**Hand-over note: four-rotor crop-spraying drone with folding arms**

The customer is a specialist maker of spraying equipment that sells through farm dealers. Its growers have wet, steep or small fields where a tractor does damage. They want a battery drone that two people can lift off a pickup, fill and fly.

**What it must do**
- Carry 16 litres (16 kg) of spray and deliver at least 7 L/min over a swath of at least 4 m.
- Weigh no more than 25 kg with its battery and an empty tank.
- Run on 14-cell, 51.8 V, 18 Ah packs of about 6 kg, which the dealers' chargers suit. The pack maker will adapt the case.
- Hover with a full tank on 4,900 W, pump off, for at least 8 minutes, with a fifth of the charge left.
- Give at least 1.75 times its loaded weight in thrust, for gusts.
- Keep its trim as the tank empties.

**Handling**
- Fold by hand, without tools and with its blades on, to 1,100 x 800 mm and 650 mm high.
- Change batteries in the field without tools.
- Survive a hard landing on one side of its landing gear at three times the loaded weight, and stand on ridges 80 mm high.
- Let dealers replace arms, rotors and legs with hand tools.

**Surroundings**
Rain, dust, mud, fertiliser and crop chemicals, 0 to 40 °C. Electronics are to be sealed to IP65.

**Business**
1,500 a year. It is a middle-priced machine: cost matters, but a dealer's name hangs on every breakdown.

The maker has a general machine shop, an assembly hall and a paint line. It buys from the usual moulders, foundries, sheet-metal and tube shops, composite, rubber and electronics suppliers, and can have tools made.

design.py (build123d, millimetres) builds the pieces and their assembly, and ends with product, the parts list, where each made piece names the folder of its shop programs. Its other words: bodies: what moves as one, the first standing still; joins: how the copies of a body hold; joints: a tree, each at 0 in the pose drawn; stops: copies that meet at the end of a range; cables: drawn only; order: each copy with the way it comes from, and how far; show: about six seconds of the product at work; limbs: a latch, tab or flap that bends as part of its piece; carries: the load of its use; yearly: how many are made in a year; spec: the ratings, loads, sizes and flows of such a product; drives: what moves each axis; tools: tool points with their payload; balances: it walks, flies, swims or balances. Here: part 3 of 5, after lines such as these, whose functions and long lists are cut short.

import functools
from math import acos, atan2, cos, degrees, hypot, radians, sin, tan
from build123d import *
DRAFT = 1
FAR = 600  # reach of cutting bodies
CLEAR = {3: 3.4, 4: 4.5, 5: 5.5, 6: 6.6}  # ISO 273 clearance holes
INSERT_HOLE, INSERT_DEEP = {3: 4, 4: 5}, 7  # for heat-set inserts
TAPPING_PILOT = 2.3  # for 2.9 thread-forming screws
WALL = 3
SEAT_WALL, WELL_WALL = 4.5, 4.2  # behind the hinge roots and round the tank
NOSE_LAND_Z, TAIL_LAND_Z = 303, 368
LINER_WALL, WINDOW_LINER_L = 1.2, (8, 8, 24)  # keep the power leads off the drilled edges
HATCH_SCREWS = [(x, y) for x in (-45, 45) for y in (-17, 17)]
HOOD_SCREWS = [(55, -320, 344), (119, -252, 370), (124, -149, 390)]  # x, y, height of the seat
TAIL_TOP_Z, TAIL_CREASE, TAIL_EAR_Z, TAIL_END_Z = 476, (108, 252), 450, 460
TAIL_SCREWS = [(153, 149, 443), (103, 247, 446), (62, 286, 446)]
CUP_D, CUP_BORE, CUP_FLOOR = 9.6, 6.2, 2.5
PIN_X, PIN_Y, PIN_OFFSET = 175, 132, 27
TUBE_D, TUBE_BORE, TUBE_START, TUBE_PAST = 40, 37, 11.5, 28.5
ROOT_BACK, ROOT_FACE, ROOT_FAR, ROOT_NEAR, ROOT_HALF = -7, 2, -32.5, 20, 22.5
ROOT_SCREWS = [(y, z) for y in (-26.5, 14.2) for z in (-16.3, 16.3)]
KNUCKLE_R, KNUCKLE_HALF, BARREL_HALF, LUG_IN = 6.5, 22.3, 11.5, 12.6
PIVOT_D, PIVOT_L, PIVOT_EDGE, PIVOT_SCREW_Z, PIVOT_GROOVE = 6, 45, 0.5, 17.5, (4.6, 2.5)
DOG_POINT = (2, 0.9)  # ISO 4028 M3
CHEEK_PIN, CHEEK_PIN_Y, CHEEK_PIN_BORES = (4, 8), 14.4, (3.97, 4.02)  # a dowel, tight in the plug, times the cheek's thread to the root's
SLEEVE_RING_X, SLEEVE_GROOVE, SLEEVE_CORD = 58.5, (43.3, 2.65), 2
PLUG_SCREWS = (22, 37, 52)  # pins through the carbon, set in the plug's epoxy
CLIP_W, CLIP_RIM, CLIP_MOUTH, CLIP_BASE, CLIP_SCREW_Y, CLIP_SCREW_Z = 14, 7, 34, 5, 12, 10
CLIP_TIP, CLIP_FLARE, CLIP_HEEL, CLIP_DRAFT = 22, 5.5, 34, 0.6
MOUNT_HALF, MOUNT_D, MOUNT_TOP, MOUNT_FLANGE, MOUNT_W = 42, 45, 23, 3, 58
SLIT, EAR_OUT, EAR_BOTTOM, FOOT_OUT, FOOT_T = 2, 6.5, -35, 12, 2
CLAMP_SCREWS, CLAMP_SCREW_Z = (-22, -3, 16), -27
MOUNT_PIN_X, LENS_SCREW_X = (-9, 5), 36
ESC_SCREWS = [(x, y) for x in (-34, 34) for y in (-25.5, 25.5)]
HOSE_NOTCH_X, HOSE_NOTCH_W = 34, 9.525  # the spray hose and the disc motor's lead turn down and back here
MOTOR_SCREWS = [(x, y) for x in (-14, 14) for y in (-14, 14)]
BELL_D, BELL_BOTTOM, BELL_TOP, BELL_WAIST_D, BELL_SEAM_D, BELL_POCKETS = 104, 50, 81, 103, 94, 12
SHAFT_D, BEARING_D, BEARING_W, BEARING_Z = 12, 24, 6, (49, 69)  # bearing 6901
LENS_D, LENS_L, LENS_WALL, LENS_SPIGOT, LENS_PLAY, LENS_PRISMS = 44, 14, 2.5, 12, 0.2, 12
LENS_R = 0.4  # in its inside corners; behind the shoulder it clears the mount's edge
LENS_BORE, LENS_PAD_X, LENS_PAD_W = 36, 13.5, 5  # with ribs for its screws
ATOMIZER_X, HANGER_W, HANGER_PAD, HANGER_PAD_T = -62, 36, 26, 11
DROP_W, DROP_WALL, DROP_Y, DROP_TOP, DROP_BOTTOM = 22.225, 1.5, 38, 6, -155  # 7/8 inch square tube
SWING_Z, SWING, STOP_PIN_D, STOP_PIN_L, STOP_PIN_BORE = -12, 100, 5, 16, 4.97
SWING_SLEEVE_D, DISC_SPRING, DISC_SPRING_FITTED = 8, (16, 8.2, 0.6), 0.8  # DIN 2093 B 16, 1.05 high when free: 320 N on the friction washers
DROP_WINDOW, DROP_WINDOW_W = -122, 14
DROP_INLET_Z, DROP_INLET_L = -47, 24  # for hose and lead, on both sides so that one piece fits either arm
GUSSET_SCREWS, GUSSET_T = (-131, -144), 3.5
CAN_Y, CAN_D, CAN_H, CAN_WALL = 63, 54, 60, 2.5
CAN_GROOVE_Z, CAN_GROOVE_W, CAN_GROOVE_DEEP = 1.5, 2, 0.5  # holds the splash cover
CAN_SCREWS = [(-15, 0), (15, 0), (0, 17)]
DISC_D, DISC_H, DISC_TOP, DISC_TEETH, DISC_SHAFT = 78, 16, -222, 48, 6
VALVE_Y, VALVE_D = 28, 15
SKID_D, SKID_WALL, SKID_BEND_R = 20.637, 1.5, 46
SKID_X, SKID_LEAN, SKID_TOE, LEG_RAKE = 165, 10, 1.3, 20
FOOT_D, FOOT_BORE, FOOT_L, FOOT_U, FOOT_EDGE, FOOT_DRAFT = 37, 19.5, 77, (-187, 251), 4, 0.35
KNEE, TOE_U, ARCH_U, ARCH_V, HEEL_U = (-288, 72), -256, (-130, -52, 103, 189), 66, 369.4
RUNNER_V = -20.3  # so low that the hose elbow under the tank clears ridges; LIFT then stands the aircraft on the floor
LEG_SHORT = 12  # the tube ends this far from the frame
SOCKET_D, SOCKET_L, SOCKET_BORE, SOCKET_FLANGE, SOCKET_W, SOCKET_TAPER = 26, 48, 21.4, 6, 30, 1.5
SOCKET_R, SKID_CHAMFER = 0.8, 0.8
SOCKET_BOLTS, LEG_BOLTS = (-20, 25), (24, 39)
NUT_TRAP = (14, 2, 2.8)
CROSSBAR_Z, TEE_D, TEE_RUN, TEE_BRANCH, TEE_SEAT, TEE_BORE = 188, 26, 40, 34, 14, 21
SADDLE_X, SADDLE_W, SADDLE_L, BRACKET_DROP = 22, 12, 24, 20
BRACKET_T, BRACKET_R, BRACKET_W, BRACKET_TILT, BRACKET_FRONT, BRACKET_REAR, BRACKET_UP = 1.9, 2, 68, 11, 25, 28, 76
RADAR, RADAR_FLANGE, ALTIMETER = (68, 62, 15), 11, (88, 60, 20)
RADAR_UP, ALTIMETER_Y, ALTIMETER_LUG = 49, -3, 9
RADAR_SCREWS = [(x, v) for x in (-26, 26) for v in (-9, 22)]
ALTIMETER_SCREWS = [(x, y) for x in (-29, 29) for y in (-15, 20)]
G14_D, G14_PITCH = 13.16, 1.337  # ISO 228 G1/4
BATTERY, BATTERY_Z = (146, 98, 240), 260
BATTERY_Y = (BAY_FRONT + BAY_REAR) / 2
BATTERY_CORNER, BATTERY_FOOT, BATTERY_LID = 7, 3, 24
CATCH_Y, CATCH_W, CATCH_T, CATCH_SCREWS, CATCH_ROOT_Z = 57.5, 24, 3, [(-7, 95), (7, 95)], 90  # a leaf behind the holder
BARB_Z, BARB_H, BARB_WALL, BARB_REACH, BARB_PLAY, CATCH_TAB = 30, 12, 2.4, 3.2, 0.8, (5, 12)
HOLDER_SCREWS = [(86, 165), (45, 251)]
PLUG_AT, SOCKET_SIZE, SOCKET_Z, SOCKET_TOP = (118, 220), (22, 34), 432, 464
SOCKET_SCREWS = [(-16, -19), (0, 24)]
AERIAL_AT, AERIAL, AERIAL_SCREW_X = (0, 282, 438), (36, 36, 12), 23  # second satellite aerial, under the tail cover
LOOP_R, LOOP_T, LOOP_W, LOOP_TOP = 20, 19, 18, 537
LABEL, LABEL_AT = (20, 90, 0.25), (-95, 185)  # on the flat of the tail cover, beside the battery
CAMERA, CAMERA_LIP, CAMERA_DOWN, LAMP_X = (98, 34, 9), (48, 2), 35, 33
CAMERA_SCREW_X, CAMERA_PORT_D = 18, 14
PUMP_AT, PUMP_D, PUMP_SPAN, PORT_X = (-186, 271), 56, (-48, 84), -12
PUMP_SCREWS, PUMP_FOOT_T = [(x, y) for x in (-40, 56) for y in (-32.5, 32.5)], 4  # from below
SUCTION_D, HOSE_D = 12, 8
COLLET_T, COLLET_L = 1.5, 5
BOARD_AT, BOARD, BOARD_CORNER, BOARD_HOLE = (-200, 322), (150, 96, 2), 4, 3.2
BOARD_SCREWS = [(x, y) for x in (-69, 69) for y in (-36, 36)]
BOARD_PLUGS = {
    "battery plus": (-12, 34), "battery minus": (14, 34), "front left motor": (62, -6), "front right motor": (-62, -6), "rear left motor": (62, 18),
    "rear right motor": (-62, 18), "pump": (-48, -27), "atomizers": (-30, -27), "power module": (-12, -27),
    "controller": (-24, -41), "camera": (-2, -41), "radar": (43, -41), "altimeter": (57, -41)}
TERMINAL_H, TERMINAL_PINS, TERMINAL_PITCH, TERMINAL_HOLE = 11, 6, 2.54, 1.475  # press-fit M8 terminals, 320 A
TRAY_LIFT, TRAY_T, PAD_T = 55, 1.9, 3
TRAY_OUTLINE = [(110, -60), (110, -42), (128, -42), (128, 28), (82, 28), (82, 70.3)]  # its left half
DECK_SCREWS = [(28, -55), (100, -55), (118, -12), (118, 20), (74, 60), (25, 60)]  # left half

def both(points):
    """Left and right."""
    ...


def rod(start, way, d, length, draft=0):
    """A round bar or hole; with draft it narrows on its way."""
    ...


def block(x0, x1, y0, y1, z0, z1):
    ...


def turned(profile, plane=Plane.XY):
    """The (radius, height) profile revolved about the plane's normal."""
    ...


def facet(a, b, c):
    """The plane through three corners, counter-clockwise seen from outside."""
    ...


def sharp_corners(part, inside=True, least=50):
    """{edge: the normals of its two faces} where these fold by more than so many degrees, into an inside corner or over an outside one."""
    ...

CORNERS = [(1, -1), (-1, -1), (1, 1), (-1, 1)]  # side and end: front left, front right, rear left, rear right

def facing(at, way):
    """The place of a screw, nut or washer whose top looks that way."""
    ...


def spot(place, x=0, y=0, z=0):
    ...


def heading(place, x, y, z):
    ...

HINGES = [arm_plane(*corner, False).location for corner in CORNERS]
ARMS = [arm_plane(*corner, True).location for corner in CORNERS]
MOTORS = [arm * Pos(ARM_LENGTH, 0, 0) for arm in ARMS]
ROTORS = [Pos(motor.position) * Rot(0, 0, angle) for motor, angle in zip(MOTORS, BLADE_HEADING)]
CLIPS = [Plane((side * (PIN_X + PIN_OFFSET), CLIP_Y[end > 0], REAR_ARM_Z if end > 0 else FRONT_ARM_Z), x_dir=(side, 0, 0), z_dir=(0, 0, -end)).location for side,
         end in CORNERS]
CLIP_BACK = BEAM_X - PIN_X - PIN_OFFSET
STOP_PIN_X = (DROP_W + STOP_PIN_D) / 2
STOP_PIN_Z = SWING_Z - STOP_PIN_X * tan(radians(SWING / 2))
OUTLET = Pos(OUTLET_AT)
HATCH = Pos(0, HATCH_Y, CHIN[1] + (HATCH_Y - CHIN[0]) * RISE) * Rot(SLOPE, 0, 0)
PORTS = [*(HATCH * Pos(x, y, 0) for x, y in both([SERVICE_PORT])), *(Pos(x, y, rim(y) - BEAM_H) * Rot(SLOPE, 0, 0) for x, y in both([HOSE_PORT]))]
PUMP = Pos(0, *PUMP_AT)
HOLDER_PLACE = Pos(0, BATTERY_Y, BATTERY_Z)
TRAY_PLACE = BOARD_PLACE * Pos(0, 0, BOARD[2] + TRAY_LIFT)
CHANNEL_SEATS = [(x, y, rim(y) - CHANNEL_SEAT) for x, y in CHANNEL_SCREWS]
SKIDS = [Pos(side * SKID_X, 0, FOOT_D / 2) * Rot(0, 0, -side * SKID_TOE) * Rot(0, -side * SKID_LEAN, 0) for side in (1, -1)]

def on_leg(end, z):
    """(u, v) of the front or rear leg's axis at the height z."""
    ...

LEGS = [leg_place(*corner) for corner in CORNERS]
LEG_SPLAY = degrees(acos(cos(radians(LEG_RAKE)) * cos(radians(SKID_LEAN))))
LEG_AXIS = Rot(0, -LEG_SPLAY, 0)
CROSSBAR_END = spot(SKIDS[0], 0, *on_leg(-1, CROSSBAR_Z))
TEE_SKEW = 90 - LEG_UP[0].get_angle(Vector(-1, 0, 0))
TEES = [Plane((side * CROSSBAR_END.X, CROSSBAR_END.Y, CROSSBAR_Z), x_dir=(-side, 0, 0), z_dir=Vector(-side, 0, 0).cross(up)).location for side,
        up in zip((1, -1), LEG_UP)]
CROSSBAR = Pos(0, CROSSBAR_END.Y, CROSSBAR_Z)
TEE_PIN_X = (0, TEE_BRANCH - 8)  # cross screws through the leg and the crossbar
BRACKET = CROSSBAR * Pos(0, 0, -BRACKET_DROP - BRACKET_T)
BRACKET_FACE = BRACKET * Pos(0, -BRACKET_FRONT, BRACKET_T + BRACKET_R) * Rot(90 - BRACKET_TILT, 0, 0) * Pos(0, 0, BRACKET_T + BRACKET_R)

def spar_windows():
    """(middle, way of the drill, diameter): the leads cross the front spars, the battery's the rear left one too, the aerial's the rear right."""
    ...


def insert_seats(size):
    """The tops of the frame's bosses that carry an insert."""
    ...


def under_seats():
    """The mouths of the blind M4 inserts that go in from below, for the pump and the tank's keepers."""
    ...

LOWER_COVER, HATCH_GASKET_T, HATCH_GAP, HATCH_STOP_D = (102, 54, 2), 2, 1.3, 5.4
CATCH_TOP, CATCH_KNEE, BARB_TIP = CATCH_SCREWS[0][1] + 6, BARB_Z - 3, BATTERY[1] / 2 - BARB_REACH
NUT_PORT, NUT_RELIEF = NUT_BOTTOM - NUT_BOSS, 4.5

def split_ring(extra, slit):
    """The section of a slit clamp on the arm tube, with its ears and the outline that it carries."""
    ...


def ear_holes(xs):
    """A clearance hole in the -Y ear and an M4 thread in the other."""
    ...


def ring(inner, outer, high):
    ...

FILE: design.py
def make_lamp_lens(drilled=True):
    """Along +Z from the mount's end face; the spout hangs toward -Y."""
    outer, spigot = LENS_D / 2, TUBE_D / 2 - LENS_PLAY
    with BuildPart() as room:
        add(turned([(0, -LENS_SPIGOT), (LENS_BORE / 2, -LENS_SPIGOT), (LENS_BORE / 2 - 0.3, LENS_L - 6), (outer - 7, LENS_L - LENS_WALL), (0, LENS_L - LENS_WALL)]))
        with BuildSketch(Plane.XY.offset(-LENS_SPIGOT)):  # leaves ribs for the screws
            with GridLocations(LENS_PAD_X + outer, 1, 2, 1):
                Rectangle(outer - LENS_PAD_X, LENS_PAD_W)
        extrude(amount=LENS_SPIGOT + LENS_L, taper=-0.6 * DRAFT, mode=Mode.SUBTRACT)
    with BuildPart() as lens:
        add(turned([(0, -LENS_SPIGOT), (spigot - 0.15, -LENS_SPIGOT), (spigot, 0), (outer, 0), (outer - 0.5, LENS_L - 6), (outer - 6, LENS_L), (0, LENS_L)]))
        add(room.part, mode=Mode.SUBTRACT)
        with BuildSketch(Plane.XY):
            with Locations((0, -outer - 5)):
                RectangleRounded(18, 15, 4)
            Circle(outer - 2, mode=Mode.SUBTRACT)
        extrude(amount=8, taper=2 * DRAFT)
        with BuildSketch(Plane.XY):
            with Locations((0, -outer - 5.5)):
                RectangleRounded(14, 10, 2)
        extrude(amount=6, taper=2 * DRAFT, mode=Mode.SUBTRACT)
        fillet(list(sharp_corners(lens.part)), LENS_R)
        with BuildSketch(Plane.XY):  # lets the hose by
            with Locations((0, -spigot)):
                Rectangle(HOSE_NOTCH_W, 10)
        extrude(amount=-LENS_SPIGOT, taper=-2 * DRAFT, mode=Mode.SUBTRACT)
        with BuildSketch(Plane.XY.offset(LENS_L - 6.5)):  # prisms round the bevel
            with PolarLocations(outer - 2.3, LENS_PRISMS, 180 / LENS_PRISMS):
                Rectangle(2.8, 3.6)
        extrude(amount=4, taper=8)
        with BuildSketch(Plane.XY.offset(8)):  # groove down the spout
            with Locations((0, -outer - 6)):
                SlotOverall(10, 6, rotation=90)
        extrude(amount=-0.7, taper=30, mode=Mode.SUBTRACT)
        with BuildSketch(Plane.XY.offset(LENS_L)):  # diffusing grid
            with GridLocations(6, 6, 4, 4):
                Rectangle(4.6, 4.6)
        extrude(amount=-0.7, taper=30, mode=Mode.SUBTRACT)
        if drilled:
            add(rod((-outer, 0, LENS_SCREW_X - MOUNT_HALF), (1, 0, 0), TAPPING_PILOT, LENS_D), mode=Mode.SUBTRACT)
    return lens.part


LAMP_BOARD_Z, LAMP_D = 5, 35.3


def make_lamp_module():
    with BuildPart() as lamp:
        Cylinder(LAMP_D / 2, 1.6, align=(Align.CENTER, Align.CENTER, Align.MIN))
        Box(2 * LENS_PAD_X - 0.6, 40, 4, mode=Mode.INTERSECT)
        with Locations((0, 0, 1.6)):
            with PolarLocations(8, 6):
                Box(3.5, 3.5, 1.5, align=(Align.CENTER, Align.CENTER, Align.MIN))
    return lamp.part


# ---------------------------------------------------------------- atomizer

def hanger_section(slit=True):
    back = HANGER_PAD - HANGER_PAD_T
    return split_ring([[(back, -34), (HANGER_PAD, -34), (HANGER_PAD, 2), (12, 2), (12, -17), (back, -19)]], slit)


HANGER_SCREWS = (-6, 6)


def make_atomizer_hanger():
    with BuildPart() as hanger:
        with BuildSketch(Plane.YZ):
            add(hanger_section())
        extrude(amount=HANGER_W / 2, both=True)
        add(ear_holes(HANGER_SCREWS), mode=Mode.SUBTRACT)
        add(rod((0, HANGER_PAD, SWING_Z), (0, -1, 0), 5, 14), mode=Mode.SUBTRACT)
        add([rod((x, HANGER_PAD, STOP_PIN_Z), (0, -1, 0), STOP_PIN_BORE, HANGER_PAD_T) for x in (-STOP_PIN_X, STOP_PIN_X)], mode=Mode.SUBTRACT)
    return hanger.part


def make_drop_tube():
    near = DROP_Y - DROP_W / 2
    with BuildPart() as tube:
        with BuildSketch(Plane((0, DROP_Y, DROP_BOTTOM))):
            RectangleRounded(DROP_W, DROP_W, 2)
            RectangleRounded(DROP_W - 2 * DROP_WALL, DROP_W - 2 * DROP_WALL, 2 - DROP_WALL, mode=Mode.SUBTRACT)
        extrude(amount=DROP_TOP - DROP_BOTTOM)
        with BuildSketch(Plane.XZ.offset(-near)):
            with Locations((0, DROP_BOTTOM)):
                RectangleRounded(DROP_WINDOW_W, 2 * (DROP_WINDOW - DROP_BOTTOM), 3.5)
        extrude(amount=-DROP_WALL, mode=Mode.SUBTRACT)
        with BuildSketch(Plane.YZ):
            with Locations((DROP_Y, DROP_INLET_Z)):
                SlotOverall(DROP_INLET_L, DROP_WINDOW_W, rotation=90)
        extrude(amount=DROP_W, both=True, mode=Mode.SUBTRACT)
        add(rod((0, near, SWING_Z), (0, 1, 0), SWING_SLEEVE_D + 0.1, DROP_W), mode=Mode.SUBTRACT)
        add([rod((0, DROP_Y, z), (0, 1, 0), CLEAR[4], DROP_W) for z in GUSSET_SCREWS], mode=Mode.SUBTRACT)
    return tube.part


SWING_WASHER_T = DROP_Y - DROP_W / 2 - HANGER_PAD
SWING_SPRING_Y = DROP_Y + DROP_W / 2 + SWING_WASHER_T
SWING_END_Y = SWING_SPRING_Y + 2 * DISC_SPRING_FITTED


def make_swing_washer():
    return ring(SWING_SLEEVE_D + 0.2, 18, SWING_WASHER_T)


def make_swing_spacer():  # the drop tube turns on it; the bolt is tightened home on its end
    return ring(5.3, SWING_SLEEVE_D, SWING_END_Y - HANGER_PAD)


def make_spring_washer():  # drawn as fitted
    outer, inner, thick = DISC_SPRING[0] / 2, DISC_SPRING[1] / 2, DISC_SPRING[2]
    with BuildPart() as disc:
        add(turned([(outer, 0), (outer, thick), (inner, DISC_SPRING_FITTED), (inner, DISC_SPRING_FITTED - thick)]))
    return disc.part


def make_oval_grommet():
    with BuildPart() as grommet:
        for z, high, lap in ((0, 1.5, 1.5), (-DROP_WALL, DROP_WALL, 0), (-DROP_WALL - 1, 1, 0.7)):
            with BuildSketch(Plane.XY.offset(z)):
                SlotOverall(DROP_INLET_L + 2 * lap, DROP_WINDOW_W + 2 * lap)
                SlotOverall(DROP_INLET_L - 3, DROP_WINDOW_W - 3, mode=Mode.SUBTRACT)
            extrude(amount=high)
    return grommet.part


GUSSET_Y = DROP_Y + DROP_W / 2 - CAN_Y
GUSSET_H = DROP_WINDOW - DROP_BOTTOM
CAN_LEAD = (0, GUSSET_Y - 6, 5)  # x, y and diameter of the hole for the motor's lead


def gusset():
    """The channel that stands on the housing and is bolted to the drop tube."""
    half, reach = DROP_W / 2 - 1, GUSSET_Y + 29
    with BuildPart() as channel:
        with BuildSketch():
            Polygon((-half, GUSSET_Y), (half, GUSSET_Y), (half, reach), (half - CAN_WALL, reach), (half - CAN_WALL, GUSSET_Y + GUSSET_T),
                    (CAN_WALL - half, GUSSET_Y + GUSSET_T),
                    (CAN_WALL - half, reach), (-half, reach), align=None)
        extrude(amount=GUSSET_H, taper=DRAFT / 2)
        split(bisect_by=facet((0, reach, 1), (1, reach, 1), (0, GUSSET_Y + GUSSET_T + 1, GUSSET_H)), keep=Keep.TOP)
    return channel.part


CAN_MOUTH = CAN_D - 2 * CAN_WALL


def make_atomizer_housing(machined=True):
    """Origin in the middle of its top, which takes the motor's heat."""
    outer, mouth, groove = CAN_D / 2, CAN_MOUTH / 2, CAN_GROOVE_Z - CAN_H
    with BuildPart() as can:
        add(turned([(0, 0), (outer - 5.5, 0), (outer - 0.7, -5), (outer, -CAN_H), (mouth, -CAN_H), (mouth - 1, -6), (outer - 6.5, -WALL), (0, -WALL)]))
        add(gusset())
        with Locations(*CAN_SCREWS):
            Hole(CLEAR[3] / 2, WALL)
        with Locations(CAN_LEAD[:2]):
            Hole(CAN_LEAD[2] / 2, WALL + 2)
        if machined:
            add([rod((0, GUSSET_Y, z - DROP_BOTTOM), (0, 1, 0), CLEAR[4], GUSSET_T) for z in GUSSET_SCREWS], mode=Mode.SUBTRACT)
            add(rod((0, 0, groove), (0, 0, 1), CAN_MOUTH + 2 * CAN_GROOVE_DEEP, CAN_GROOVE_W), mode=Mode.SUBTRACT)
    return can.part


def make_splash_cover():  # its bead snaps into the housing's groove
    seat, shaft, top = CAN_MOUTH / 2 - 0.05, DISC_SHAFT / 2 + 0.3, CAN_GROOVE_Z + CAN_GROOVE_W
    with BuildPart() as cover:
        add(turned([(shaft, -1.5), (CAN_D / 2 - 0.5, -1.5), (CAN_D / 2 - 0.5, 0), (seat, 0), (seat, CAN_GROOVE_Z), (seat + CAN_GROOVE_DEEP, CAN_GROOVE_Z + 0.3),
                    (seat - 0.2, top),
                    (seat - 1.6, top), (seat - 1.8, 0.3), (5.2, 0.3), (5, 3), (shaft, 3)]))
    return cover.part


def make_disc_motor_stator():
    with BuildPart() as stator:
        add(turned([(DISC_SHAFT / 2 + 0.05, -WALL), (20, -WALL), (20, -11), (9, -11), (9, -15), (19.5, -15), (19.5, -35), (7, -35), (7, -39),
                    (DISC_SHAFT / 2 + 0.05, -39)]))
        add([rod((x, y, -WALL), (0, 0, -1), 3, 7) for x, y in CAN_SCREWS], mode=Mode.SUBTRACT)
    return stator.part


DISC_Z = DISC_TOP - DROP_BOTTOM
DISC_HUB = (-2, -12)
SHAFT_FLAT = 2.4


def make_disc_motor_rotor():
    end = DISC_Z + DISC_HUB[1] + 0.3
    with BuildPart() as rotor:
        add(turned([(0, -6), (DISC_SHAFT / 2, -6), (DISC_SHAFT / 2, -39.2), (20, -39.2), (20, -13), (22.5, -13), (22.5, -41), (20, -43), (DISC_SHAFT / 2, -43),
                    (DISC_SHAFT / 2, end), (1.5, end), (1.5, end + 10), (0, end + 10)]))
        add(block(SHAFT_FLAT, 5, -5, 5, end, DISC_Z + DISC_HUB[0]), mode=Mode.SUBTRACT)
    return rotor.part


DISC_WEB = (-6, -8)
DISC_WALL_R, DISC_LIP_R, DISC_GROOVE, DISC_SLOT, DISC_SPOKES = DISC_D / 2 - 2.2, DISC_D / 2 - 3.4, (-5.5, -2.5), 4, 12


def disc_slots():
    """The liquid runs out to the wall and through these down the widening skirt to its teeth."""
    with BuildPart() as slots:
        with BuildSketch(Plane.XY.offset(DISC_WEB[1])):
            Circle(DISC_WALL_R)
            Circle(DISC_WALL_R - DISC_SLOT, mode=Mode.SUBTRACT)
            with PolarLocations(DISC_WALL_R, DISC_SPOKES):
                Rectangle(3 * DISC_SLOT, 4, mode=Mode.SUBTRACT)
        extrude(amount=DISC_GROOVE[0] - DISC_WEB[1] + 0.3)
    return slots.part


def make_atomizer_disc(moulded=False):
    """A groove in the wall over the web leaves a lip, so that nothing spills over it."""
    outer, (top, under) = DISC_D / 2, DISC_WEB
    groove = [(DISC_LIP_R - 0.1, DISC_GROOVE[0]), (DISC_WALL_R, DISC_GROOVE[0]), (DISC_WALL_R, DISC_GROOVE[1]), (DISC_LIP_R, DISC_GROOVE[1])]
    with BuildPart() as disc:
        add(turned([(0, DISC_HUB[0]), (5.3, DISC_HUB[0]), (5.5, top), (DISC_LIP_R - 0.1, top), *groove * (not moulded), (DISC_LIP_R, 0), (outer - 0.3, 0),
                    (outer, 2 - DISC_H), (outer - 1.8, 2 - DISC_H), (DISC_WALL_R, under), (5.5, under), (5.3, DISC_HUB[1]), (0, DISC_HUB[1])]))
        with BuildSketch(Plane.XY.offset(2 - DISC_H)):  # teeth that shed the droplets
            with PolarLocations(outer - 0.95, DISC_TEETH):
                Rectangle(1.5, 2.8)
        extrude(amount=-2, taper=12)
        add(disc_slots(), mode=Mode.SUBTRACT)
        with BuildSketch(Plane.XY.offset(DISC_HUB[0])):
            Circle(DISC_SHAFT / 2 + 0.02)
            with Locations((SHAFT_FLAT + 2.02, 0)):
                Rectangle(4, 8, mode=Mode.SUBTRACT)
        extrude(amount=DISC_HUB[1] - DISC_HUB[0], mode=Mode.SUBTRACT)
    return disc.part


VALVE_TOP, SIGHT = -166, (-192, -209)  # the spout stays 3 clear of the disc
VALVE_TAB_T, VALVE_TAB_W = 1.5, 13


def make_drip_valve():
    wall, low, half = DROP_Y + DROP_W / 2 - DROP_WALL, DROP_BOTTOM + 0.5, VALVE_TAB_W / 2
    with BuildPart() as valve:
        add(turned([(2.5, SIGHT[0]), (6.5, SIGHT[0]), (6.5, -186), (VALVE_D / 2, -186), (VALVE_D / 2, -178), (6.5, -178), (6.5, VALVE_TOP - 1), (6, VALVE_TOP),
                    (HOSE_D / 2, VALVE_TOP), (HOSE_D / 2, -180), (2.5, -180)], Plane((0, VALVE_Y, 0))))
        with BuildSketch(Plane((0, VALVE_Y, -186))):
            RegularPolygon(VALVE_D / 2, 6, major_radius=False)
            Circle(VALVE_D / 2 - 1, mode=Mode.SUBTRACT)
        extrude(amount=8)
        add([block(-half, half, VALVE_Y + 5, VALVE_Y + 6.5, VALVE_TOP - 4, low + VALVE_TAB_T), block(-half, half, VALVE_Y + 5, wall, low, low + VALVE_TAB_T),
             block(-half, half, wall - VALVE_TAB_T, wall, low, GUSSET_SCREWS[0] + 5)])
        with BuildSketch(Plane.YZ.offset(half), Plane.YZ.offset(VALVE_TAB_T - half)):  # two webs stiffen the bracket
            Polygon((VALVE_Y - 1, -176), (VALVE_Y + 6.5, -170), (VALVE_Y + 6.5, low), (wall, low), (wall, -138), (VALVE_Y - 1, low + 3), align=None)
        extrude(amount=-VALVE_TAB_T)
        add([rod((0, wall, z), (0, -1, 0), CLEAR[4], VALVE_TAB_T) for z in GUSSET_SCREWS], mode=Mode.SUBTRACT)
        add(block(-2.5, 2.5, wall - 7, wall - 2, low, low + VALVE_TAB_T), mode=Mode.SUBTRACT)
    return valve.part


def make_sight_glass():
    return ring(5, 13, SIGHT[0] - SIGHT[1])


def make_feed_spout():
    with BuildPart() as spout:
        add(turned([(2.5, 0), (VALVE_D / 2, 0), (VALVE_D / 2, -7), (4, -10), (0, -10), (0, -7.5), (2.5, -7.5)]))
        add(rod((0, 0, -6.5), (0, 11, -7), 6, 13))
        add(rod((0, 0, -6.5), (0, 11, -7), 4, 13), mode=Mode.SUBTRACT)
    return spout.part


# ---------------------------------------------------------------- landing gear

def skid_corners():
    """The centre line's corners (u, v), from the front leg's top to the rear leg's."""
    tops = [Vector(on_leg(end, z)) + Vector(end * sin(radians(LEG_RAKE)), -cos(radians(LEG_RAKE))) * LEG_SHORT for end, z in ((-1, NOSE_LAND_Z), (1, TAIL_LAND_Z))]
    return [tuple(tops[0])[:2], KNEE, (TOE_U, RUNNER_V), *zip(ARCH_U, (RUNNER_V, ARCH_V, ARCH_V, RUNNER_V)), (HEEL_U, RUNNER_V), tuple(tops[1])[:2]]


def leg_bolts(side):
    """(middle, way inboard) of the cross bolts in this side's two leg sockets."""
    return [(spot(leg * LEG_AXIS, z=-down), heading(leg, 0, side * end, 0)) for leg, (s, end) in zip(LEGS, CORNERS) if s == side for down in LEG_BOLTS]


def skid_holes(side):
    """(middle, way, diameter)"""
    back, holes = SKIDS[side < 0].inverse(), [*((*bolt, CLEAR[4]) for bolt in leg_bolts(side)), (*TEE_PINS[side < 0], CLEAR[3])]
    return [(spot(back, *at), heading(back, *way), d) for at, way, d in holes]


def skid(side):
    with BuildPart() as tube:
        with BuildLine(Plane.YZ) as path:
            FilletPolyline(*skid_corners(), radius=SKID_BEND_R)
        start = Vector(0, *skid_corners()[0])
        with BuildSketch(Plane(start, z_dir=Vector(0, *KNEE) - start)):
            Circle(SKID_D / 2)
            Circle(SKID_D / 2 - SKID_WALL, mode=Mode.SUBTRACT)
        sweep(path=path.wire())
        chamfer([end.outer_wire().edge() for end in faces().filter_by(GeomType.PLANE)], SKID_CHAMFER)
        add([rod(at - way * SKID_D, way, d, 2 * SKID_D) for at, way, d in skid_holes(side)], mode=Mode.SUBTRACT)
    return tube.part


def make_left_skid():
    return skid(1)


def make_right_skid():
    return skid(-1)


def make_foot():
    outer, bore, half = FOOT_D / 2, FOOT_BORE / 2, FOOT_L / 2
    with BuildPart() as foot:
        add(turned([(bore, 0), (bore + FOOT_DRAFT, -half), (outer - FOOT_DRAFT, -half), (outer, 0), (outer - FOOT_DRAFT, half), (bore + FOOT_DRAFT, half)]))
        fillet(edges().filter_by(GeomType.CIRCLE).filter_by(lambda edge: abs(edge.radius - outer + FOOT_DRAFT) < 0.01), FOOT_EDGE)
    return foot.part


def socket_pocket():
    """Hollows the socket over the floor that the tube ends on"""
    up = heading(LEG_AXIS, 0, 0, 1)
    return rod(up * (WALL - LEG_SHORT), up, SOCKET_BORE + 1, 2 * LEG_SHORT, -DRAFT)


def make_leg_socket(drilled=True):
    """Origin where the leg's axis meets the frame."""
    down = heading(LEG_AXIS, 0, 0, -1)
    with BuildPart() as socket:
        with BuildSketch():
            with Locations((sum(SOCKET_BOLTS) / 2, 0)):
                RectangleRounded(SOCKET_BOLTS[1] - SOCKET_BOLTS[0] + 13, SOCKET_W, 12)
        extrude(amount=SOCKET_FLANGE / cos(radians(LEG_SPLAY)), dir=down)
        add(rod(down * SOCKET_L, -down, SOCKET_D, SOCKET_L + 8, -SOCKET_TAPER).split(Plane.XY, keep=Keep.BOTTOM))
        add([rod(down * SOCKET_L, -down, SOCKET_BORE, SOCKET_L - LEG_SHORT, 0.55 * DRAFT), socket_pocket()], mode=Mode.SUBTRACT)
        fillet(list(sharp_corners(socket.part)), SOCKET_R)
        with BuildSketch(Plane.XY.offset(-SOCKET_FLANGE)):
            with Locations((SOCKET_BOLTS[1] - 2, 0)):
                with GridLocations(1, NUT[5][0] + 0.3 + NUT_TRAP[1], 1, 2):
                    Rectangle(*NUT_TRAP[:2])
        extrude(amount=NUT_TRAP[2], dir=down)
        if drilled:
            add([rod(down * z - Vector(0, SOCKET_D, 0), (0, 1, 0), CLEAR[4], 2 * SOCKET_D) for z in LEG_BOLTS], mode=Mode.SUBTRACT)
            add([rod((x, 0, 0), (0, 0, -1), CLEAR[5], SOCKET_FLANGE) for x in SOCKET_BOLTS], mode=Mode.SUBTRACT)
    return socket.part


TEE_WAY = Vector(sin(radians(TEE_SKEW)), cos(radians(TEE_SKEW)), 0)


def make_tee(drilled=True):
    """The branch along +X, the run in the XY plane."""
    with BuildPart() as tee:
        add([rod(TEE_WAY * (-TEE_RUN / 2), TEE_WAY, TEE_D, TEE_RUN), rod((0, 0, 0), (1, 0, 0), TEE_D - 0.6, TEE_BRANCH)])
        if drilled:
            add([rod(TEE_WAY * (-TEE_RUN / 2), TEE_WAY, TEE_BORE, TEE_RUN),
                 turned([(0, 4 - 0.3 * TEE_BORE), (TEE_BORE / 2, 4), (TEE_BORE / 2, TEE_BRANCH), (0, TEE_BRANCH)], Plane.YZ)], mode=Mode.SUBTRACT)
            add([rod((x, 0, -TEE_D), (0, 0, 1), CLEAR[3], 2 * TEE_D) for x in TEE_PIN_X], mode=Mode.SUBTRACT)
    return tee.part


CROSSBAR_HALF = round(CROSSBAR_END.X - TEE_SEAT - 0.5, 1)
TEE_PINS = [(spot(tee, x), heading(tee, 0, 0, side)) for x in TEE_PIN_X for tee, side in zip(TEES, (1, -1))]
TEE_GRIP = [TEE_D / 2] * 2 + [TEE_D / 2 - 0.3] * 2


def crossbar_holes():
    """(middle, way, diameter)"""
    return [*((at - CROSSBAR.position, way, CLEAR[3]) for at, way in TEE_PINS[2:]), *((Vector(x, 0, 0), Vector(0, 0, 1), CLEAR[4]) for x in (-SADDLE_X, SADDLE_X))]


def make_crossbar():
    with BuildPart() as bar:
        with BuildSketch(Plane.YZ):
            Circle(SKID_D / 2)
            Circle(SKID_D / 2 - SKID_WALL, mode=Mode.SUBTRACT)
        extrude(amount=CROSSBAR_HALF, both=True)
        add([rod(at - way * SKID_D, way, d, 2 * SKID_D) for at, way, d in crossbar_holes()], mode=Mode.SUBTRACT)
    return bar.part


def saddle_section():
    with BuildSketch() as section:
        Polygon((-SADDLE_L / 2, -BRACKET_DROP), (SADDLE_L / 2, -BRACKET_DROP), (SADDLE_L / 2, -3), (-SADDLE_L / 2, -3), align=None)
        Circle(SKID_D / 2, mode=Mode.SUBTRACT)
    return section.sketch


def make_saddle():
    with BuildPart() as saddle:
        with BuildSketch(Plane.YZ):
            add(saddle_section())
        extrude(amount=SADDLE_W / 2, both=True)
        Hole(CLEAR[4] / 2)
    return saddle.part


def make_radar_bracket():
    """Origin under the crossbar, on the underside; the front leg leans back."""
    face = BRACKET.inverse() * BRACKET_FACE
    with BuildPart() as bracket:
        with BuildSketch(Plane.XZ.offset(BRACKET_FRONT)):
            Rectangle(BRACKET_W, BRACKET_T, align=(Align.CENTER, Align.MIN))
        revolve(axis=Axis((0, -BRACKET_FRONT, BRACKET_R + BRACKET_T), (-1, 0, 0)), revolution_arc=90 + BRACKET_TILT)
        add(block(-BRACKET_W / 2, BRACKET_W / 2, -BRACKET_FRONT, BRACKET_REAR, 0, BRACKET_T))
        add(block(-BRACKET_W / 2, BRACKET_W / 2, 0, BRACKET_UP, -BRACKET_T, 0).moved(face))
        add([rod((x, y, 0), (0, 0, 1), d, BRACKET_T) for x, y, d in bracket_floor_holes()], mode=Mode.SUBTRACT)
        add([rod(spot(face, x, RADAR_UP + v), heading(face, 0, 0, -1), CLEAR[3], BRACKET_T) for x, v in RADAR_SCREWS], mode=Mode.SUBTRACT)
    return bracket.part


def bracket_floor_holes():
    return [*((x, 0, CLEAR[4]) for x in (-SADDLE_X, SADDLE_X)), *((x, y, CLEAR[3]) for x, y in ALTIMETER_SCREWS)]


# ---------------------------------------------------------------- bought equipment

def case(size, radius, edge=1):
    """A rounded box standing on z = 0."""
    with BuildPart() as box:
        with BuildSketch():
            RectangleRounded(size[0], size[1], radius)
        extrude(amount=size[2])
        chamfer(edges().group_by(Axis.Z)[-1], edge)
    return box.part


def make_radar():
    with BuildPart() as radar:
        add([case((*RADAR[:2], RADAR_FLANGE), 4), case((RADAR[0] - 4, *RADAR[1:]), 3, 1.5)])
        with Locations((0, 0, RADAR[2])):  # the radome's screws, in scallops
            with GridLocations(RADAR[0] - 7, RADAR[1] - 16, 2, 2):
                CounterBoreHole(1.2, 2.8, RADAR[2] - RADAR_FLANGE, RADAR[2] - RADAR_FLANGE + 1.5)
        add([rod((x, v, 0), (0, 0, 1), 3, 8) for x, v in RADAR_SCREWS], mode=Mode.SUBTRACT)
    return radar.part


def make_altimeter():
    """Hangs under z = 0."""
    with BuildPart() as altimeter:
        add(case(ALTIMETER, 5, 2).moved(Pos(0, ALTIMETER_Y, 0) * Rot(180, 0, 0)))
        with BuildSketch(Plane((0, ALTIMETER_Y, 0))):
            RectangleRounded(ALTIMETER[0] + 3, ALTIMETER[1] + 3, 6)
        extrude(amount=-4)
        add(rod((16, ALTIMETER_Y - ALTIMETER[1] / 2, -10), (0, -1, 0), 7, 5))
        with Locations(*[Pos(x, y, -ALTIMETER[2]) * Rot(180, 0, 0) for x, y in ALTIMETER_SCREWS]):
            CounterBoreHole(CLEAR[3] / 2, 3.2, ALTIMETER[2] - ALTIMETER_LUG)
        add([rod((x, 0, 0), (0, 0, -1), 9, 4) for x in (-SADDLE_X, SADDLE_X)], mode=Mode.SUBTRACT)
    return altimeter.part


def make_camera():
    with BuildPart() as camera:
        with BuildSketch():
            RectangleRounded(CAMERA[0], CAMERA[1], 14)
        extrude(amount=CAMERA[2])
        fillet(edges().group_by(Axis.Z)[-1], 2)
        with BuildSketch():  # the lip over the lens
            with Locations((0, CAMERA[1] / 2 - 1.5)):
                Trapezoid(CAMERA_LIP[0], 3, 50)
        extrude(amount=CAMERA[2] + CAMERA_LIP[1])
        with Locations((0, 0, CAMERA[2])):
            with GridLocations(2 * LAMP_X, 1, 2, 1):
                Hole(9.5, 2)
            Hole(9, 1)
        add([rod((x, 0, 0), (0, 0, 1), 3, 6.5) for x in (-CAMERA_SCREW_X, CAMERA_SCREW_X)], mode=Mode.SUBTRACT)
    return camera.part


def dome(d, high):
    with BuildPart() as glass:
        with BuildSketch(Plane.XZ):
            with BuildLine():
                Polyline((0, high), (0, 0), (d / 2, 0), (d / 2, 1))
                TangentArc((0, high), (d / 2, 1), tangent=(1, 0))
            make_face()
        revolve(axis=Axis.Z)
    return glass.part


def make_camera_lens():
    return dome(18, 7)


def make_headlamp():
    return dome(19, 4)


PUMP_DECK = NOSE_LAND_Z - PUMP_AT[1]
PORT_REACH, INLET_Z, OUTLET_Z = 34, 14, -4


def make_pump():
    """The head lies at -X, the finned motor at +X."""
    with BuildPart() as pump:
        with BuildSketch(Plane.YZ.offset(PUMP_SPAN[0])):
            RectangleRounded(PUMP_D, PUMP_D, 12)
        extrude(amount=62)
        add(rod((0, 0, 0), (1, 0, 0), PUMP_D - 6, PUMP_SPAN[1]))
        add([rod((x, 0, 0), (1, 0, 0), PUMP_D, 2.5) for x in range(24, PUMP_SPAN[1], 5)])
        add([block(x - 6, x + 6, -28, 28, 14, PUMP_DECK) for x, y in PUMP_SCREWS[::2]])
        add([block(x - 6, x + 6, y - 5, 5 - y, PUMP_DECK - PUMP_FOOT_T, PUMP_DECK) for x, y in PUMP_SCREWS[::2]])
        add([rod((PORT_X, 0, INLET_Z), (0, 1, 0), 20, PORT_REACH), rod((PORT_X, 0, OUTLET_Z), (0, -1, 0), 20, PORT_REACH)])
        add([rod((PUMP_SPAN[0], y, z), (-1, 0, 0), 7, 3) for y in (-19, 19) for z in (-19, 19)])
        add([rod((PORT_X, way * PORT_REACH, z), (0, -way, 0), G14_D, 10) for way, z in ((1, INLET_Z), (-1, OUTLET_Z))], mode=Mode.SUBTRACT)
        add([rod((PORT_X, 0, z), (0, way, 0), 8, PORT_REACH) for way, z in ((1, INLET_Z), (-1, OUTLET_Z))] + [rod((PORT_X, 0, OUTLET_Z - 4), (0, 0, 1), 20, 26)],
            mode=Mode.SUBTRACT)
        add([rod((x, y, PUMP_DECK), (0, 0, -1), CLEAR[4], PUMP_FOOT_T) for x, y in PUMP_SCREWS], mode=Mode.SUBTRACT)
        add(rod((20, 0, 0), (1, 0, 0), 40.6, 50.6), mode=Mode.SUBTRACT)
    return pump.part


def make_pump_rotor():
    with BuildPart() as rotor:
        add(rod((20.3, 0, 0), (1, 0, 0), 40, 50))
    return rotor.part


def g14_stud():
    """The G1/4 thread under z = 0 and the hexagon over it."""
    with BuildPart() as stud:
        with BuildSketch():
            RegularPolygon(8, 6, major_radius=False)
        extrude(amount=5.5)
        add(rod((0, 0, 0), (0, 0, -1), G14_D, 7))
    return stud.part


ELBOW_AXIS, ELBOW_REACH, COLLAR_T = 19, 24, 3


def make_elbow():
    with BuildPart() as elbow:
        add([g14_stud(), rod((0, 0, 0), (0, 0, 1), 14, ELBOW_AXIS), rod((-8, 0, ELBOW_AXIS), (1, 0, 0), 18, ELBOW_REACH + 8)])
        add([rod((0, 0, -7), (0, 0, 1), 8, ELBOW_AXIS + 7), rod((-4, 0, ELBOW_AXIS), (1, 0, 0), 8.4, 20), rod((8, 0, ELBOW_AXIS), (1, 0, 0), SUCTION_D, 20)],
            mode=Mode.SUBTRACT)
        add(rod((ELBOW_REACH, 0, ELBOW_AXIS), (-1, 0, 0), SUCTION_D + 2 * COLLET_T, COLLET_L), mode=Mode.SUBTRACT)
    return elbow.part


def collar(hose, d):
    """The release ring of a push-in fitting, on its collet."""
    with BuildPart() as part:
        add(turned([(hose / 2, -COLLET_L), (hose / 2 + COLLET_T, -COLLET_L), (hose / 2 + COLLET_T, 0), (d / 2, 0), (d / 2, COLLAR_T), (hose / 2, COLLAR_T)]))
    return part.part


SENSOR_X, SENSOR_W, SENSOR_OUT = (8.5, 18.5), 14, 19


def make_level_sensor():
    """Clips round the pump's inlet elbow and tells when it runs dry."""
    with BuildPart() as sensor:
        with BuildSketch(Plane.YZ.offset(SENSOR_X[0])):
            Circle(10.5)
            Rectangle(SENSOR_OUT, SENSOR_W, align=(Align.MAX, Align.CENTER))
            Circle(9, mode=Mode.SUBTRACT)
            Rectangle(12, 16, align=(Align.MIN, Align.CENTER), mode=Mode.SUBTRACT)
        extrude(amount=SENSOR_X[1] - SENSOR_X[0])
    return sensor.part


def make_elbow_collar():
    return collar(SUCTION_D, 18)


METER_L, BRANCH_Z, BRANCH_REACH = 27, 12, 19


def make_flow_meter():
    with BuildPart() as meter:
        add([g14_stud(), case((30, 24, METER_L - 5), 5).moved(Pos(0, 0, 5))])
        add([rod((0, 0, -7), (0, 0, 1), 8, METER_L + 7), rod((0, 0, METER_L), (0, 0, -1), G14_D, 9)], mode=Mode.SUBTRACT)
    return meter.part


def make_branch_tee():
    with BuildPart() as tee:
        add([g14_stud(), rod((0, 0, 0), (0, 0, 1), 13, BRANCH_Z), rod((-BRANCH_REACH, 0, BRANCH_Z), (1, 0, 0), 14.5, 2 * BRANCH_REACH)])
        add([rod((0, 0, -7), (0, 0, 1), 7, BRANCH_Z + 7), rod((-BRANCH_REACH, 0, BRANCH_Z), (1, 0, 0), HOSE_D, 2 * BRANCH_REACH)], mode=Mode.SUBTRACT)
        add([rod((way * BRANCH_REACH, 0, BRANCH_Z), (-way, 0, 0), HOSE_D + 2 * COLLET_T, COLLET_L) for way in (1, -1)], mode=Mode.SUBTRACT)
    return tee.part


def make_tee_collar():
    return collar(HOSE_D, 15)


BATTERY_TOP = BATTERY_Z + BATTERY[2]
PLUG_TOP, LOOP_Y = 482, PLUG_AT[1] - LOOP_R


STRAP_HALF, END_BLOCK, FIELD, FIELD_Y = 13, (54, 5), (84, 26), 30  # the end block's x and height


def make_battery():
    """Origin in the middle of its underside."""
    width, length, high = BATTERY
    with BuildPart() as battery:
        with BuildSketch() as outline:
            Rectangle(width, length)
            chamfer(vertices(), BATTERY_CORNER)
        extrude(amount=high)
        chamfer(edges().group_by(Axis.Z)[0], BATTERY_FOOT)
        chamfer(edges().group_by(Axis.Z)[-1], 1.5)
        with BuildSketch(Plane.XY.offset(high - BATTERY_LID)):  # the lid's seam
            Rectangle(FAR, FAR)
            add(offset(outline.sketch, -0.8, kind=Kind.INTERSECTION, mode=Mode.PRIVATE), mode=Mode.SUBTRACT)
        extrude(amount=-1, mode=Mode.SUBTRACT)
        with BuildSketch(Plane.XY.offset(high)):  # two lobes beside the strap
            for end in (1, -1):
                Polygon(*[(x, end * y) for x, y in ((END_BLOCK[0], STRAP_HALF + 1), (width / 2 - 8, STRAP_HALF + 1), (width / 2 - 2, 24), (width / 2 - 2, length / 2 - 8),
                                                    (width / 2 - 8, length / 2 - 2), (END_BLOCK[0], length / 2 - 2))][::end], align=None)
        extrude(amount=END_BLOCK[1], taper=15)
        add(case((66, 34, 18), 4).moved(Pos(PLUG_AT[0] - 21, LOOP_Y - LOOP_R - BATTERY_Y, high - 20)))  # the lead's outlet
        with BuildSketch(Plane.XY.offset(high)):  # display and label fields
            with GridLocations(1, 2 * FIELD_Y, 1, 2):
                RectangleRounded(*FIELD, 5)
                with GridLocations(1, FIELD[1] + 8, 1, 2):
                    RegularPolygon(9, 6, mode=Mode.SUBTRACT)
        extrude(amount=-0.8, mode=Mode.SUBTRACT)
        with BuildSketch(Plane.XY.offset(high)):  # finger notches
            with GridLocations(1, length + 10, 1, 2):
                RegularPolygon(11, 6)
        extrude(amount=-6, mode=Mode.SUBTRACT)
        with Locations((-28, FIELD_Y, high - 0.8)):
            Cylinder(7, 1.6)
        with Locations((22, FIELD_Y, high - 0.8)):
            with GridLocations(8, 1, 4, 1):
                Cylinder(2, 1.2)
        with BuildSketch(Plane.YZ.offset(-width / 2)):  # the strap's pin holes
            with Locations((0, high - 5)):
                with GridLocations(2 * STRAP_HALF + 4, 1, 2, 1):
                    Rectangle(5, 2.5)
        extrude(amount=3, mode=Mode.SUBTRACT)
        with BuildSketch(Plane.YZ.offset(width / 2), Plane.YZ.offset(1 - width / 2)):  # sunk fields on the ends
            with Locations((0, high / 2 - 8)):
                RectangleRounded(length - 22, high - 76, 5)
        extrude(amount=-1, mode=Mode.SUBTRACT)
        add(block(-CATCH_W / 2 - 1, CATCH_W / 2 + 1, BARB_TIP - 1, length, BARB_Z - BARB_PLAY, BARB_Z + BARB_H + 1), mode=Mode.SUBTRACT)  # for the catch
    return battery.part


def make_battery_handle():
    with BuildPart() as strap:
        with BuildSketch(Plane.XZ):
            half = BATTERY[0] / 2 - 4
            Polygon((-half, 0), (12 - half, 0), (20 - half, 2.5), (half - 20, 2.5), (half - 12, 0), (half, 0), (half, 2), (half - 12, 2), (half - 20, 4.5),
                    (20 - half, 4.5), (12 - half, 2), (-half, 2), align=None)
        extrude(amount=STRAP_HALF, both=True)
    return strap.part


def make_battery_lead():
    """The two heavy wires in their sleeve, arching from the battery to the plug."""
    crown = LOOP_TOP - LOOP_R - LOOP_T / 2
    with BuildPart() as lead:
        with BuildLine(Plane.YZ) as path:
            Line((LOOP_R, PLUG_TOP), (LOOP_R, crown))
            ThreePointArc((LOOP_R, crown), (0, crown + LOOP_R), (-LOOP_R, crown))
            Line((-LOOP_R, crown), (-LOOP_R, BATTERY_TOP - 2))
        with BuildSketch(Plane((0, LOOP_R, PLUG_TOP))):
            RectangleRounded(LOOP_W, LOOP_T, 6)
        sweep(path=path.wire())
        for y, z in [(y, z + 1.5 + 3 * k) for y, z in ((LOOP_R, PLUG_TOP), (-LOOP_R, BATTERY_TOP - 2)) for k in range(3)]:  # ribs relieve both ends
            with BuildSketch(Plane((0, y, z))):
                RectangleRounded(LOOP_W + 2, LOOP_T + 2, 7)
            extrude(amount=1.5)
    return lead.part


def make_battery_label():
    with BuildPart() as label:
        with BuildSketch():
            RectangleRounded(*LABEL[:2], 2)
        extrude(amount=LABEL[2])
    return label.part


CONTACTS, CONTACT_D, SHROUD, SHROUD_KEY = (-7, 7), 7, (15, 27, 16), 4

def shroud(play=0):
    """The plug's nose; two bevelled corners let it in one way round only."""
    with BuildPart() as nose:
        with BuildSketch():
            Rectangle(SHROUD[0] + 2 * play, SHROUD[1] + 2 * play)
            chamfer(vertices().group_by(Axis.Y)[0], SHROUD_KEY)
        extrude(amount=-SHROUD[2] - 5 * play)
    return nose.part


def make_battery_plug():
    """Its live contacts are sleeves, sunk in the nose."""
    with BuildPart() as plug:
        add([case((*SOCKET_SIZE, PLUG_TOP - SOCKET_TOP), 4, 2), shroud()])
        add([rod((0, y, 0), (0, 0, -1), CONTACT_D + 0.04, SHROUD[2]) for y in CONTACTS], mode=Mode.SUBTRACT)
    return plug.part


def make_battery_socket():
    high = SOCKET_TOP - SOCKET_Z
    with BuildPart() as socket:
        add(case((*SOCKET_SIZE, high), 4))
        with BuildSketch():  # fixing lugs
            for x, y in SOCKET_SCREWS:
                with Locations((x, y)):
                    Circle(4.5)
                with Locations((x * 0.7, y * 0.8)):
                    Rectangle(9, 9)
            with Locations(*SOCKET_SCREWS):
                Circle(CLEAR[3] / 2, mode=Mode.SUBTRACT)
        extrude(amount=3)
        add(Pos(0, 0, high) * shroud(0.1), mode=Mode.SUBTRACT)
        add([rod((0, y, high - 2), (0, 0, -1), CONTACT_D, SHROUD[2]) for y in CONTACTS])
    return socket.part


# Avionics on the tray: name, size, place
AVIONICS = {"Flight controller": ((54, 72, 20), (0, 8)), "Positioning unit": ((36, 44, 14), (-48, 8)), "Receiver": ((30, 42, 12), (46, 12)),
            "Power module": ((52, 16, 14), (0, -38))}
ATOMIZER_BOX, DRIVER_THREAD, DRIVER_SCREWS = (84, 36, 14), 8, [(x, y) for x in (-34, 34) for y in (-11, 11)]  # screwed flat under the tray, its heat sink


def make_flight_controller():
    return case(AVIONICS["Flight controller"][0], 4)


def make_positioning_unit():
    return case(AVIONICS["Positioning unit"][0], 8, 3)


def make_receiver():
    return case(AVIONICS["Receiver"][0], 3)


def make_power_module():
    return case(AVIONICS["Power module"][0], 2)


def make_atomizer_driver():
    with BuildPart() as driver:
        add(case(ATOMIZER_BOX, 3))
        add([rod((x, y, 0), (0, 0, 1), 3, DRIVER_THREAD) for x, y in DRIVER_SCREWS], mode=Mode.SUBTRACT)
    return driver.part


AERIAL_LUG_T = 3


def make_tail_aerial():  # with the positioning unit's own aerial in the nose it gives the heading
    with BuildPart() as aerial:
        add(case(AERIAL, 8, 3))
        with BuildSketch():
            SlotCenterToCenter(2 * AERIAL_SCREW_X, 9)
            with GridLocations(2 * AERIAL_SCREW_X, 1, 2, 1):
                Circle(CLEAR[3] / 2, mode=Mode.SUBTRACT)
        extrude(amount=AERIAL_LUG_T)
    return aerial.part


PAD, PAD_PLACES = (14, 30), [(-17, 8), (17, 8), (-48, 8), (46, 12)]


def make_damping_pad():
    with BuildPart() as pad:
        with BuildSketch():
            RectangleRounded(*PAD, 3)
        extrude(amount=PAD_T)
    return pad.part


TRAY_SLOTS = [(x, -26) for x in (-46, 46)]  # for the leads


def make_avionics_tray():
    with BuildPart() as tray:
        with BuildSketch():
            Polygon(*TRAY_OUTLINE, *[(-x, y) for x, y in TRAY_OUTLINE[::-1]], align=None)
            fillet(vertices(), 5)
            with Locations(*BOARD_SCREWS, *DRIVER_SCREWS):
                Circle(CLEAR[3] / 2, mode=Mode.SUBTRACT)
            with Locations(*both(DECK_SCREWS)):
                Circle(CLEAR[4] / 2, mode=Mode.SUBTRACT)
            with Locations(*TRAY_SLOTS):
                RectangleRounded(28, 18, 4, mode=Mode.SUBTRACT)
        extrude(amount=TRAY_T)
    return tray.part


def make_distribution_board():
    with BuildPart() as board:
        with BuildSketch():
            RectangleRounded(*BOARD[:2], BOARD_CORNER)
            with Locations(*BOARD_SCREWS):
                Circle(BOARD_HOLE / 2, mode=Mode.SUBTRACT)
            with Locations(BOARD_PLUGS["battery plus"], BOARD_PLUGS["battery minus"]):
                with GridLocations(TERMINAL_PITCH, TERMINAL_PITCH, TERMINAL_PINS, TERMINAL_PINS):
                    Circle(TERMINAL_HOLE / 2, mode=Mode.SUBTRACT)
        extrude(amount=BOARD[2])
    return board.part


# ---------------------------------------------------------------- standard parts

HEAD = {3: (5.5, 3, 2.5), 4: (7, 4, 3), 5: (8.5, 5, 4), 6: (10, 6, 5)}  # diameter, height, key
NUT = {3: (5.5, 4), 4: (7, 5), 5: (8, 6.2)}  # across flats, height
WASHER, LARGE_WASHER = {3: (3.2, 7, 0.5), 5: (5.3, 10, 1)}, (5.3, 20, 1.2)


def keyed(profile, key, top, deep):
    with BuildPart() as screw:
        add(turned(profile))
        with BuildSketch(Plane.XY.offset(top)):
            RegularPolygon(key / 2, 6, major_radius=False)
        extrude(amount=-deep, mode=Mode.SUBTRACT)
    return screw.part


def shank(d, length):
    return [(0, -length), (0.38 * d, -length), (d / 2, 0.12 * d - length)]


def make_cap_screw(d, length):
    head, high, key = HEAD[d]
    return keyed([*shank(d, length), (d / 2, 0), (head / 2, 0), (head / 2, 0.9 * high), (0.45 * head, high), (0, high)], key, high, 0.55 * high)


def make_button_screw(d, length):
    return keyed([*shank(d, length), (d / 2, 0), (0.95 * d, 0), (0.95 * d, 0.08 * d), (0.75 * d, 0.35 * d), (0.42 * d, 0.55 * d), (0, 0.55 * d)], HEAD[d][2] - 0.5,
                 0.55 * d, 0.35 * d)


def make_countersunk_screw(d, length):
    return keyed([*shank(d, length), (d / 2, -0.62 * d), (1.12 * d, 0), (0, 0)], 0.65 * d, 0, 0.4 * d)


def make_set_screw(d, length):
    return keyed([*shank(d, length), (d / 2, 0), (0, 0)], d / 2, 0, d / 2)


def make_dog_point_screw(d, length):
    dog, high = DOG_POINT[0] / 2, DOG_POINT[1]
    return keyed([(0, -length), (dog, -length), (dog, high - length), (d / 2, high - length), (d / 2, 0), (0, 0)], d / 2, 0, d / 2)


def make_tapping_screw(length):
    with BuildPart() as screw:
        add(turned([(0, -length), (0.3, -length), (1.45, 2.3 - length), (1.45, 0), (2.75, 0), (2.75, 1.4), (1.8, 2.4), (0, 2.4)]))
        add([block(-1.4, 1.4, -0.35, 0.35, 1.1, 2.4), block(-0.35, 0.35, -1.4, 1.4, 1.1, 2.4)], mode=Mode.SUBTRACT)
    return screw.part


def make_lock_nut(d):
    flats, high = NUT[d]
    with BuildPart() as nut:
        with BuildSketch():
            RegularPolygon(flats / 2, 6, major_radius=False)
        extrude(amount=0.72 * high)
        Cylinder(0.46 * flats, high, align=(Align.CENTER, Align.CENTER, Align.MIN))
        Hole(d / 2)
    return nut.part


def make_washer(d):
    return ring(*WASHER[d])


def make_large_washer():
    return ring(*LARGE_WASHER)


def make_insert(size, length):
    with BuildPart() as insert:
        Cylinder(INSERT_HOLE[size] / 2, length, align=(Align.CENTER, Align.CENTER, Align.MAX))
        Hole(size / 2)
    return insert.part


def make_grommet(hole, bore, wall):
    outer, inner = hole / 2, bore / 2
    with BuildPart() as grommet:
        add(turned([(inner, -1.5), (outer + 2, -1.5), (outer + 2, 0), (outer, 0), (outer, wall), (outer + 0.8, wall), (outer - 0.5, wall + 1.5), (inner, wall + 1.5)]))
    return grommet.part


def make_standoff():
    with BuildPart() as post:
        with BuildSketch():
            RegularPolygon(2.75, 6, major_radius=False)
        extrude(amount=TRAY_LIFT)
        add(rod((0, 0, 0), (0, 0, -1), 3, 7))
        add(rod((0, 0, TRAY_LIFT), (0, 0, -1), 3, 9), mode=Mode.SUBTRACT)
    return post.part


def make_dowel(d, length):
    with BuildPart() as pin:
        Cylinder(d / 2, length, align=(Align.CENTER, Align.CENTER, Align.MIN))
        chamfer(edges().filter_by(GeomType.CIRCLE), d / 10)
    return pin.part


# ---------------------------------------------------------------- the place of every copy

OVER, ALONG, INBOARD, OUTBOARD = Rot(180, 0, 0), Rot(0, 90, 0), Rot(90, 0, 0), Rot(-90, 0, 0)  # Z toward -Z, +X, -Y and +Y
PINS = [spot(hinge, 0, PIN_OFFSET) for hinge in HINGES]
LENSES = [motor * Plane((MOUNT_HALF, 0, 0), x_dir=(0, 1, 0), z_dir=(1, 0, 0)).location for motor in MOTORS]
LEG_GRIPS = [SOCKET_D / 2 + (SOCKET_L - down + 3) * tan(radians(SOCKET_TAPER)) for down in LEG_BOLTS] * 2
ELBOWS = [OUTLET * Plane((0, 0, NUT_PORT), x_dir=(0, -1, 0), z_dir=(0, 0, -1)).location, PUMP * Plane((PORT_X, PORT_REACH, INLET_Z), x_dir=(0, 0, -1),
        z_dir=(0, 1, 0)).location]
METER = PUMP * Pos(PORT_X, -PORT_REACH, OUTLET_Z) * INBOARD
BRANCH = METER * Pos(0, 0, METER_L)


def behind_seat(hinge, y):
    """On the inside of a hinge seat, upright."""
    return hinge * Pos(ROOT_BACK - SEAT_WALL, y, 0) * (OVER if heading(hinge, 0, 0, 1).Z < 0 else Location())


def in_window(k):
    middle, way, _ = spar_windows()[k]
    return facing(middle - way * WINDOW_LINER_L[k] / 2, way)


def on_tray(name):
    return TRAY_PLACE * Pos(*AVIONICS[name][1], TRAY_T + PAD_T)


AT = {
    "Frame": [Location()],
    "Insert": [Pos(top) for top in insert_seats(3)],
    "Deck insert": [Pos(top) for top in insert_seats(4)],
    "Blind insert": [Pos(mouth) * OVER for mouth in under_seats()],
    "Front window liner": [in_window(0), in_window(1)],
    "Rear window liner": [in_window(2)],
    "Hood": [Location()],
    "Tail cover": [Location()],
    "Hood gasket": [Location()],
    "Tail gasket": [Location()],
    "Battery label": [Pos(*LABEL_AT, TAIL_TOP_Z)],
    "Left channel cover": [Location()],
    "Right channel cover": [Location()],
    "Cover screw": [Pos(x, y, z + CUP_FLOOR) for x, y, z in both([*HOOD_SCREWS, *TAIL_SCREWS, *CHANNEL_SEATS])],
    "Lower cover": [HATCH * Pos(0, 0, -HATCH_GAP - LOWER_COVER[2])],
    "Hatch gasket": [HATCH * Pos(0, 0, -(HATCH_GAP + HATCH_GASKET_T) / 2)],
    "Hatch screw": [HATCH * Pos(x, y, -HATCH_GAP - LOWER_COVER[2]) * OVER for x, y in HATCH_SCREWS],
    "Grommet": PORTS,
    "Arm clip": CLIPS,
    "Clip screw": [facing(spot(clip, CLIP_BACK + CLIP_BASE - abs(y) * tan(radians(CLIP_DRAFT)), y, CLIP_SCREW_Z),
                          heading(clip, 1, 0, 0)) for clip in CLIPS for y in (-CLIP_SCREW_Y, CLIP_SCREW_Y)],
    "Battery holder": [HOLDER_PLACE],
    "Holder screw": [Pos(x, y, TAIL_LAND_Z + WALL) for x, y in both(HOLDER_SCREWS)],
    "Holder nut": [Pos(x, y, TAIL_LAND_Z - WALL) * OVER for x, y in both(HOLDER_SCREWS)],
    "Battery catch": [HOLDER_PLACE],
    "Catch screw": [HOLDER_PLACE * Pos(x, CATCH_Y + CATCH_T, z) * OUTBOARD for x, z in CATCH_SCREWS],
    "Way liner": [hinge * ALONG for hinge in HINGES],
    "Hinge root": HINGES,
    "Root screw": [hinge * Pos(ROOT_FACE, y, z) * ALONG for hinge in HINGES for y, z in ROOT_SCREWS],
    "Nut bar": [behind_seat(hinge, y) for hinge in HINGES for y, z in ROOT_SCREWS[::2]],
    "Pivot pin": [Pos(pin) * OVER for pin in PINS],
    "Pivot screw": [hinge * Pos(0, PIN_OFFSET + PIVOT_GROOVE[0] / 2 + 4, z) * OUTBOARD for hinge in HINGES for z in (-PIVOT_SCREW_Z, PIVOT_SCREW_Z)],
    "Arm plug": HINGES,
    "Pivot bush": [Pos(pin) * turn * Pos(0, 0, BARREL_HALF) for pin in PINS for turn in (Location(), OVER)],
    "Arm tube": ARMS,
    "Arm cheek": HINGES,
    "Cheek pin": [hinge * Pos(PLUG_SCREWS[1], CHEEK_PIN_Y, 0) * OUTBOARD for hinge in HINGES],
    "Plug screw": [hinge * Pos(x, 0.2 - TUBE_D / 2, 0) * INBOARD for hinge in HINGES for x in PLUG_SCREWS],
    "Lock sleeve": [hinge * ALONG for hinge in HINGES],
    "Sleeve ring": [hinge * ALONG * Pos(0, 0, SLEEVE_RING_X) for hinge in HINGES],
    "Motor mount": MOTORS,
    "Clamp screw": [motor * Pos(x, -EAR_OUT, CLAMP_SCREW_Z) * INBOARD for motor in MOTORS for x in CLAMP_SCREWS],
    "Mount pin": [motor * Pos(x, way * MOUNT_D / 2, 0) * Rot(-way * 90, 0, 0) for motor in MOTORS for x in MOUNT_PIN_X for way in (1, -1)],
    "Speed controller": MOTORS,
    "Controller screw": [motor * Pos(x, y, MOUNT_TOP - MOUNT_FLANGE) * OVER for motor in MOTORS for x, y in ESC_SCREWS],
    "Motor base": MOTORS,
    "Motor stator": MOTORS,
    "Motor winding": MOTORS,
    "Motor bell": ROTORS,
    "Flux ring": ROTORS,
    "Magnet ring": ROTORS,
    "Bearing outer": [motor * Pos(0, 0, z) for motor in MOTORS for z in BEARING_Z],
    "Bearing inner": [rotor * Pos(0, 0, z) for rotor in ROTORS for z in BEARING_Z],
    "Circlip": [rotor * Pos(0, 0, BEARING_Z[0] - 1) for rotor in ROTORS],
    "Motor screw": [motor * Pos(x, y, MOUNT_TOP + 5) * OVER for motor in MOTORS for x, y in MOTOR_SCREWS],
    "Rotor hub": [rotor * Pos(0, 0, BELL_TOP) for rotor in ROTORS],
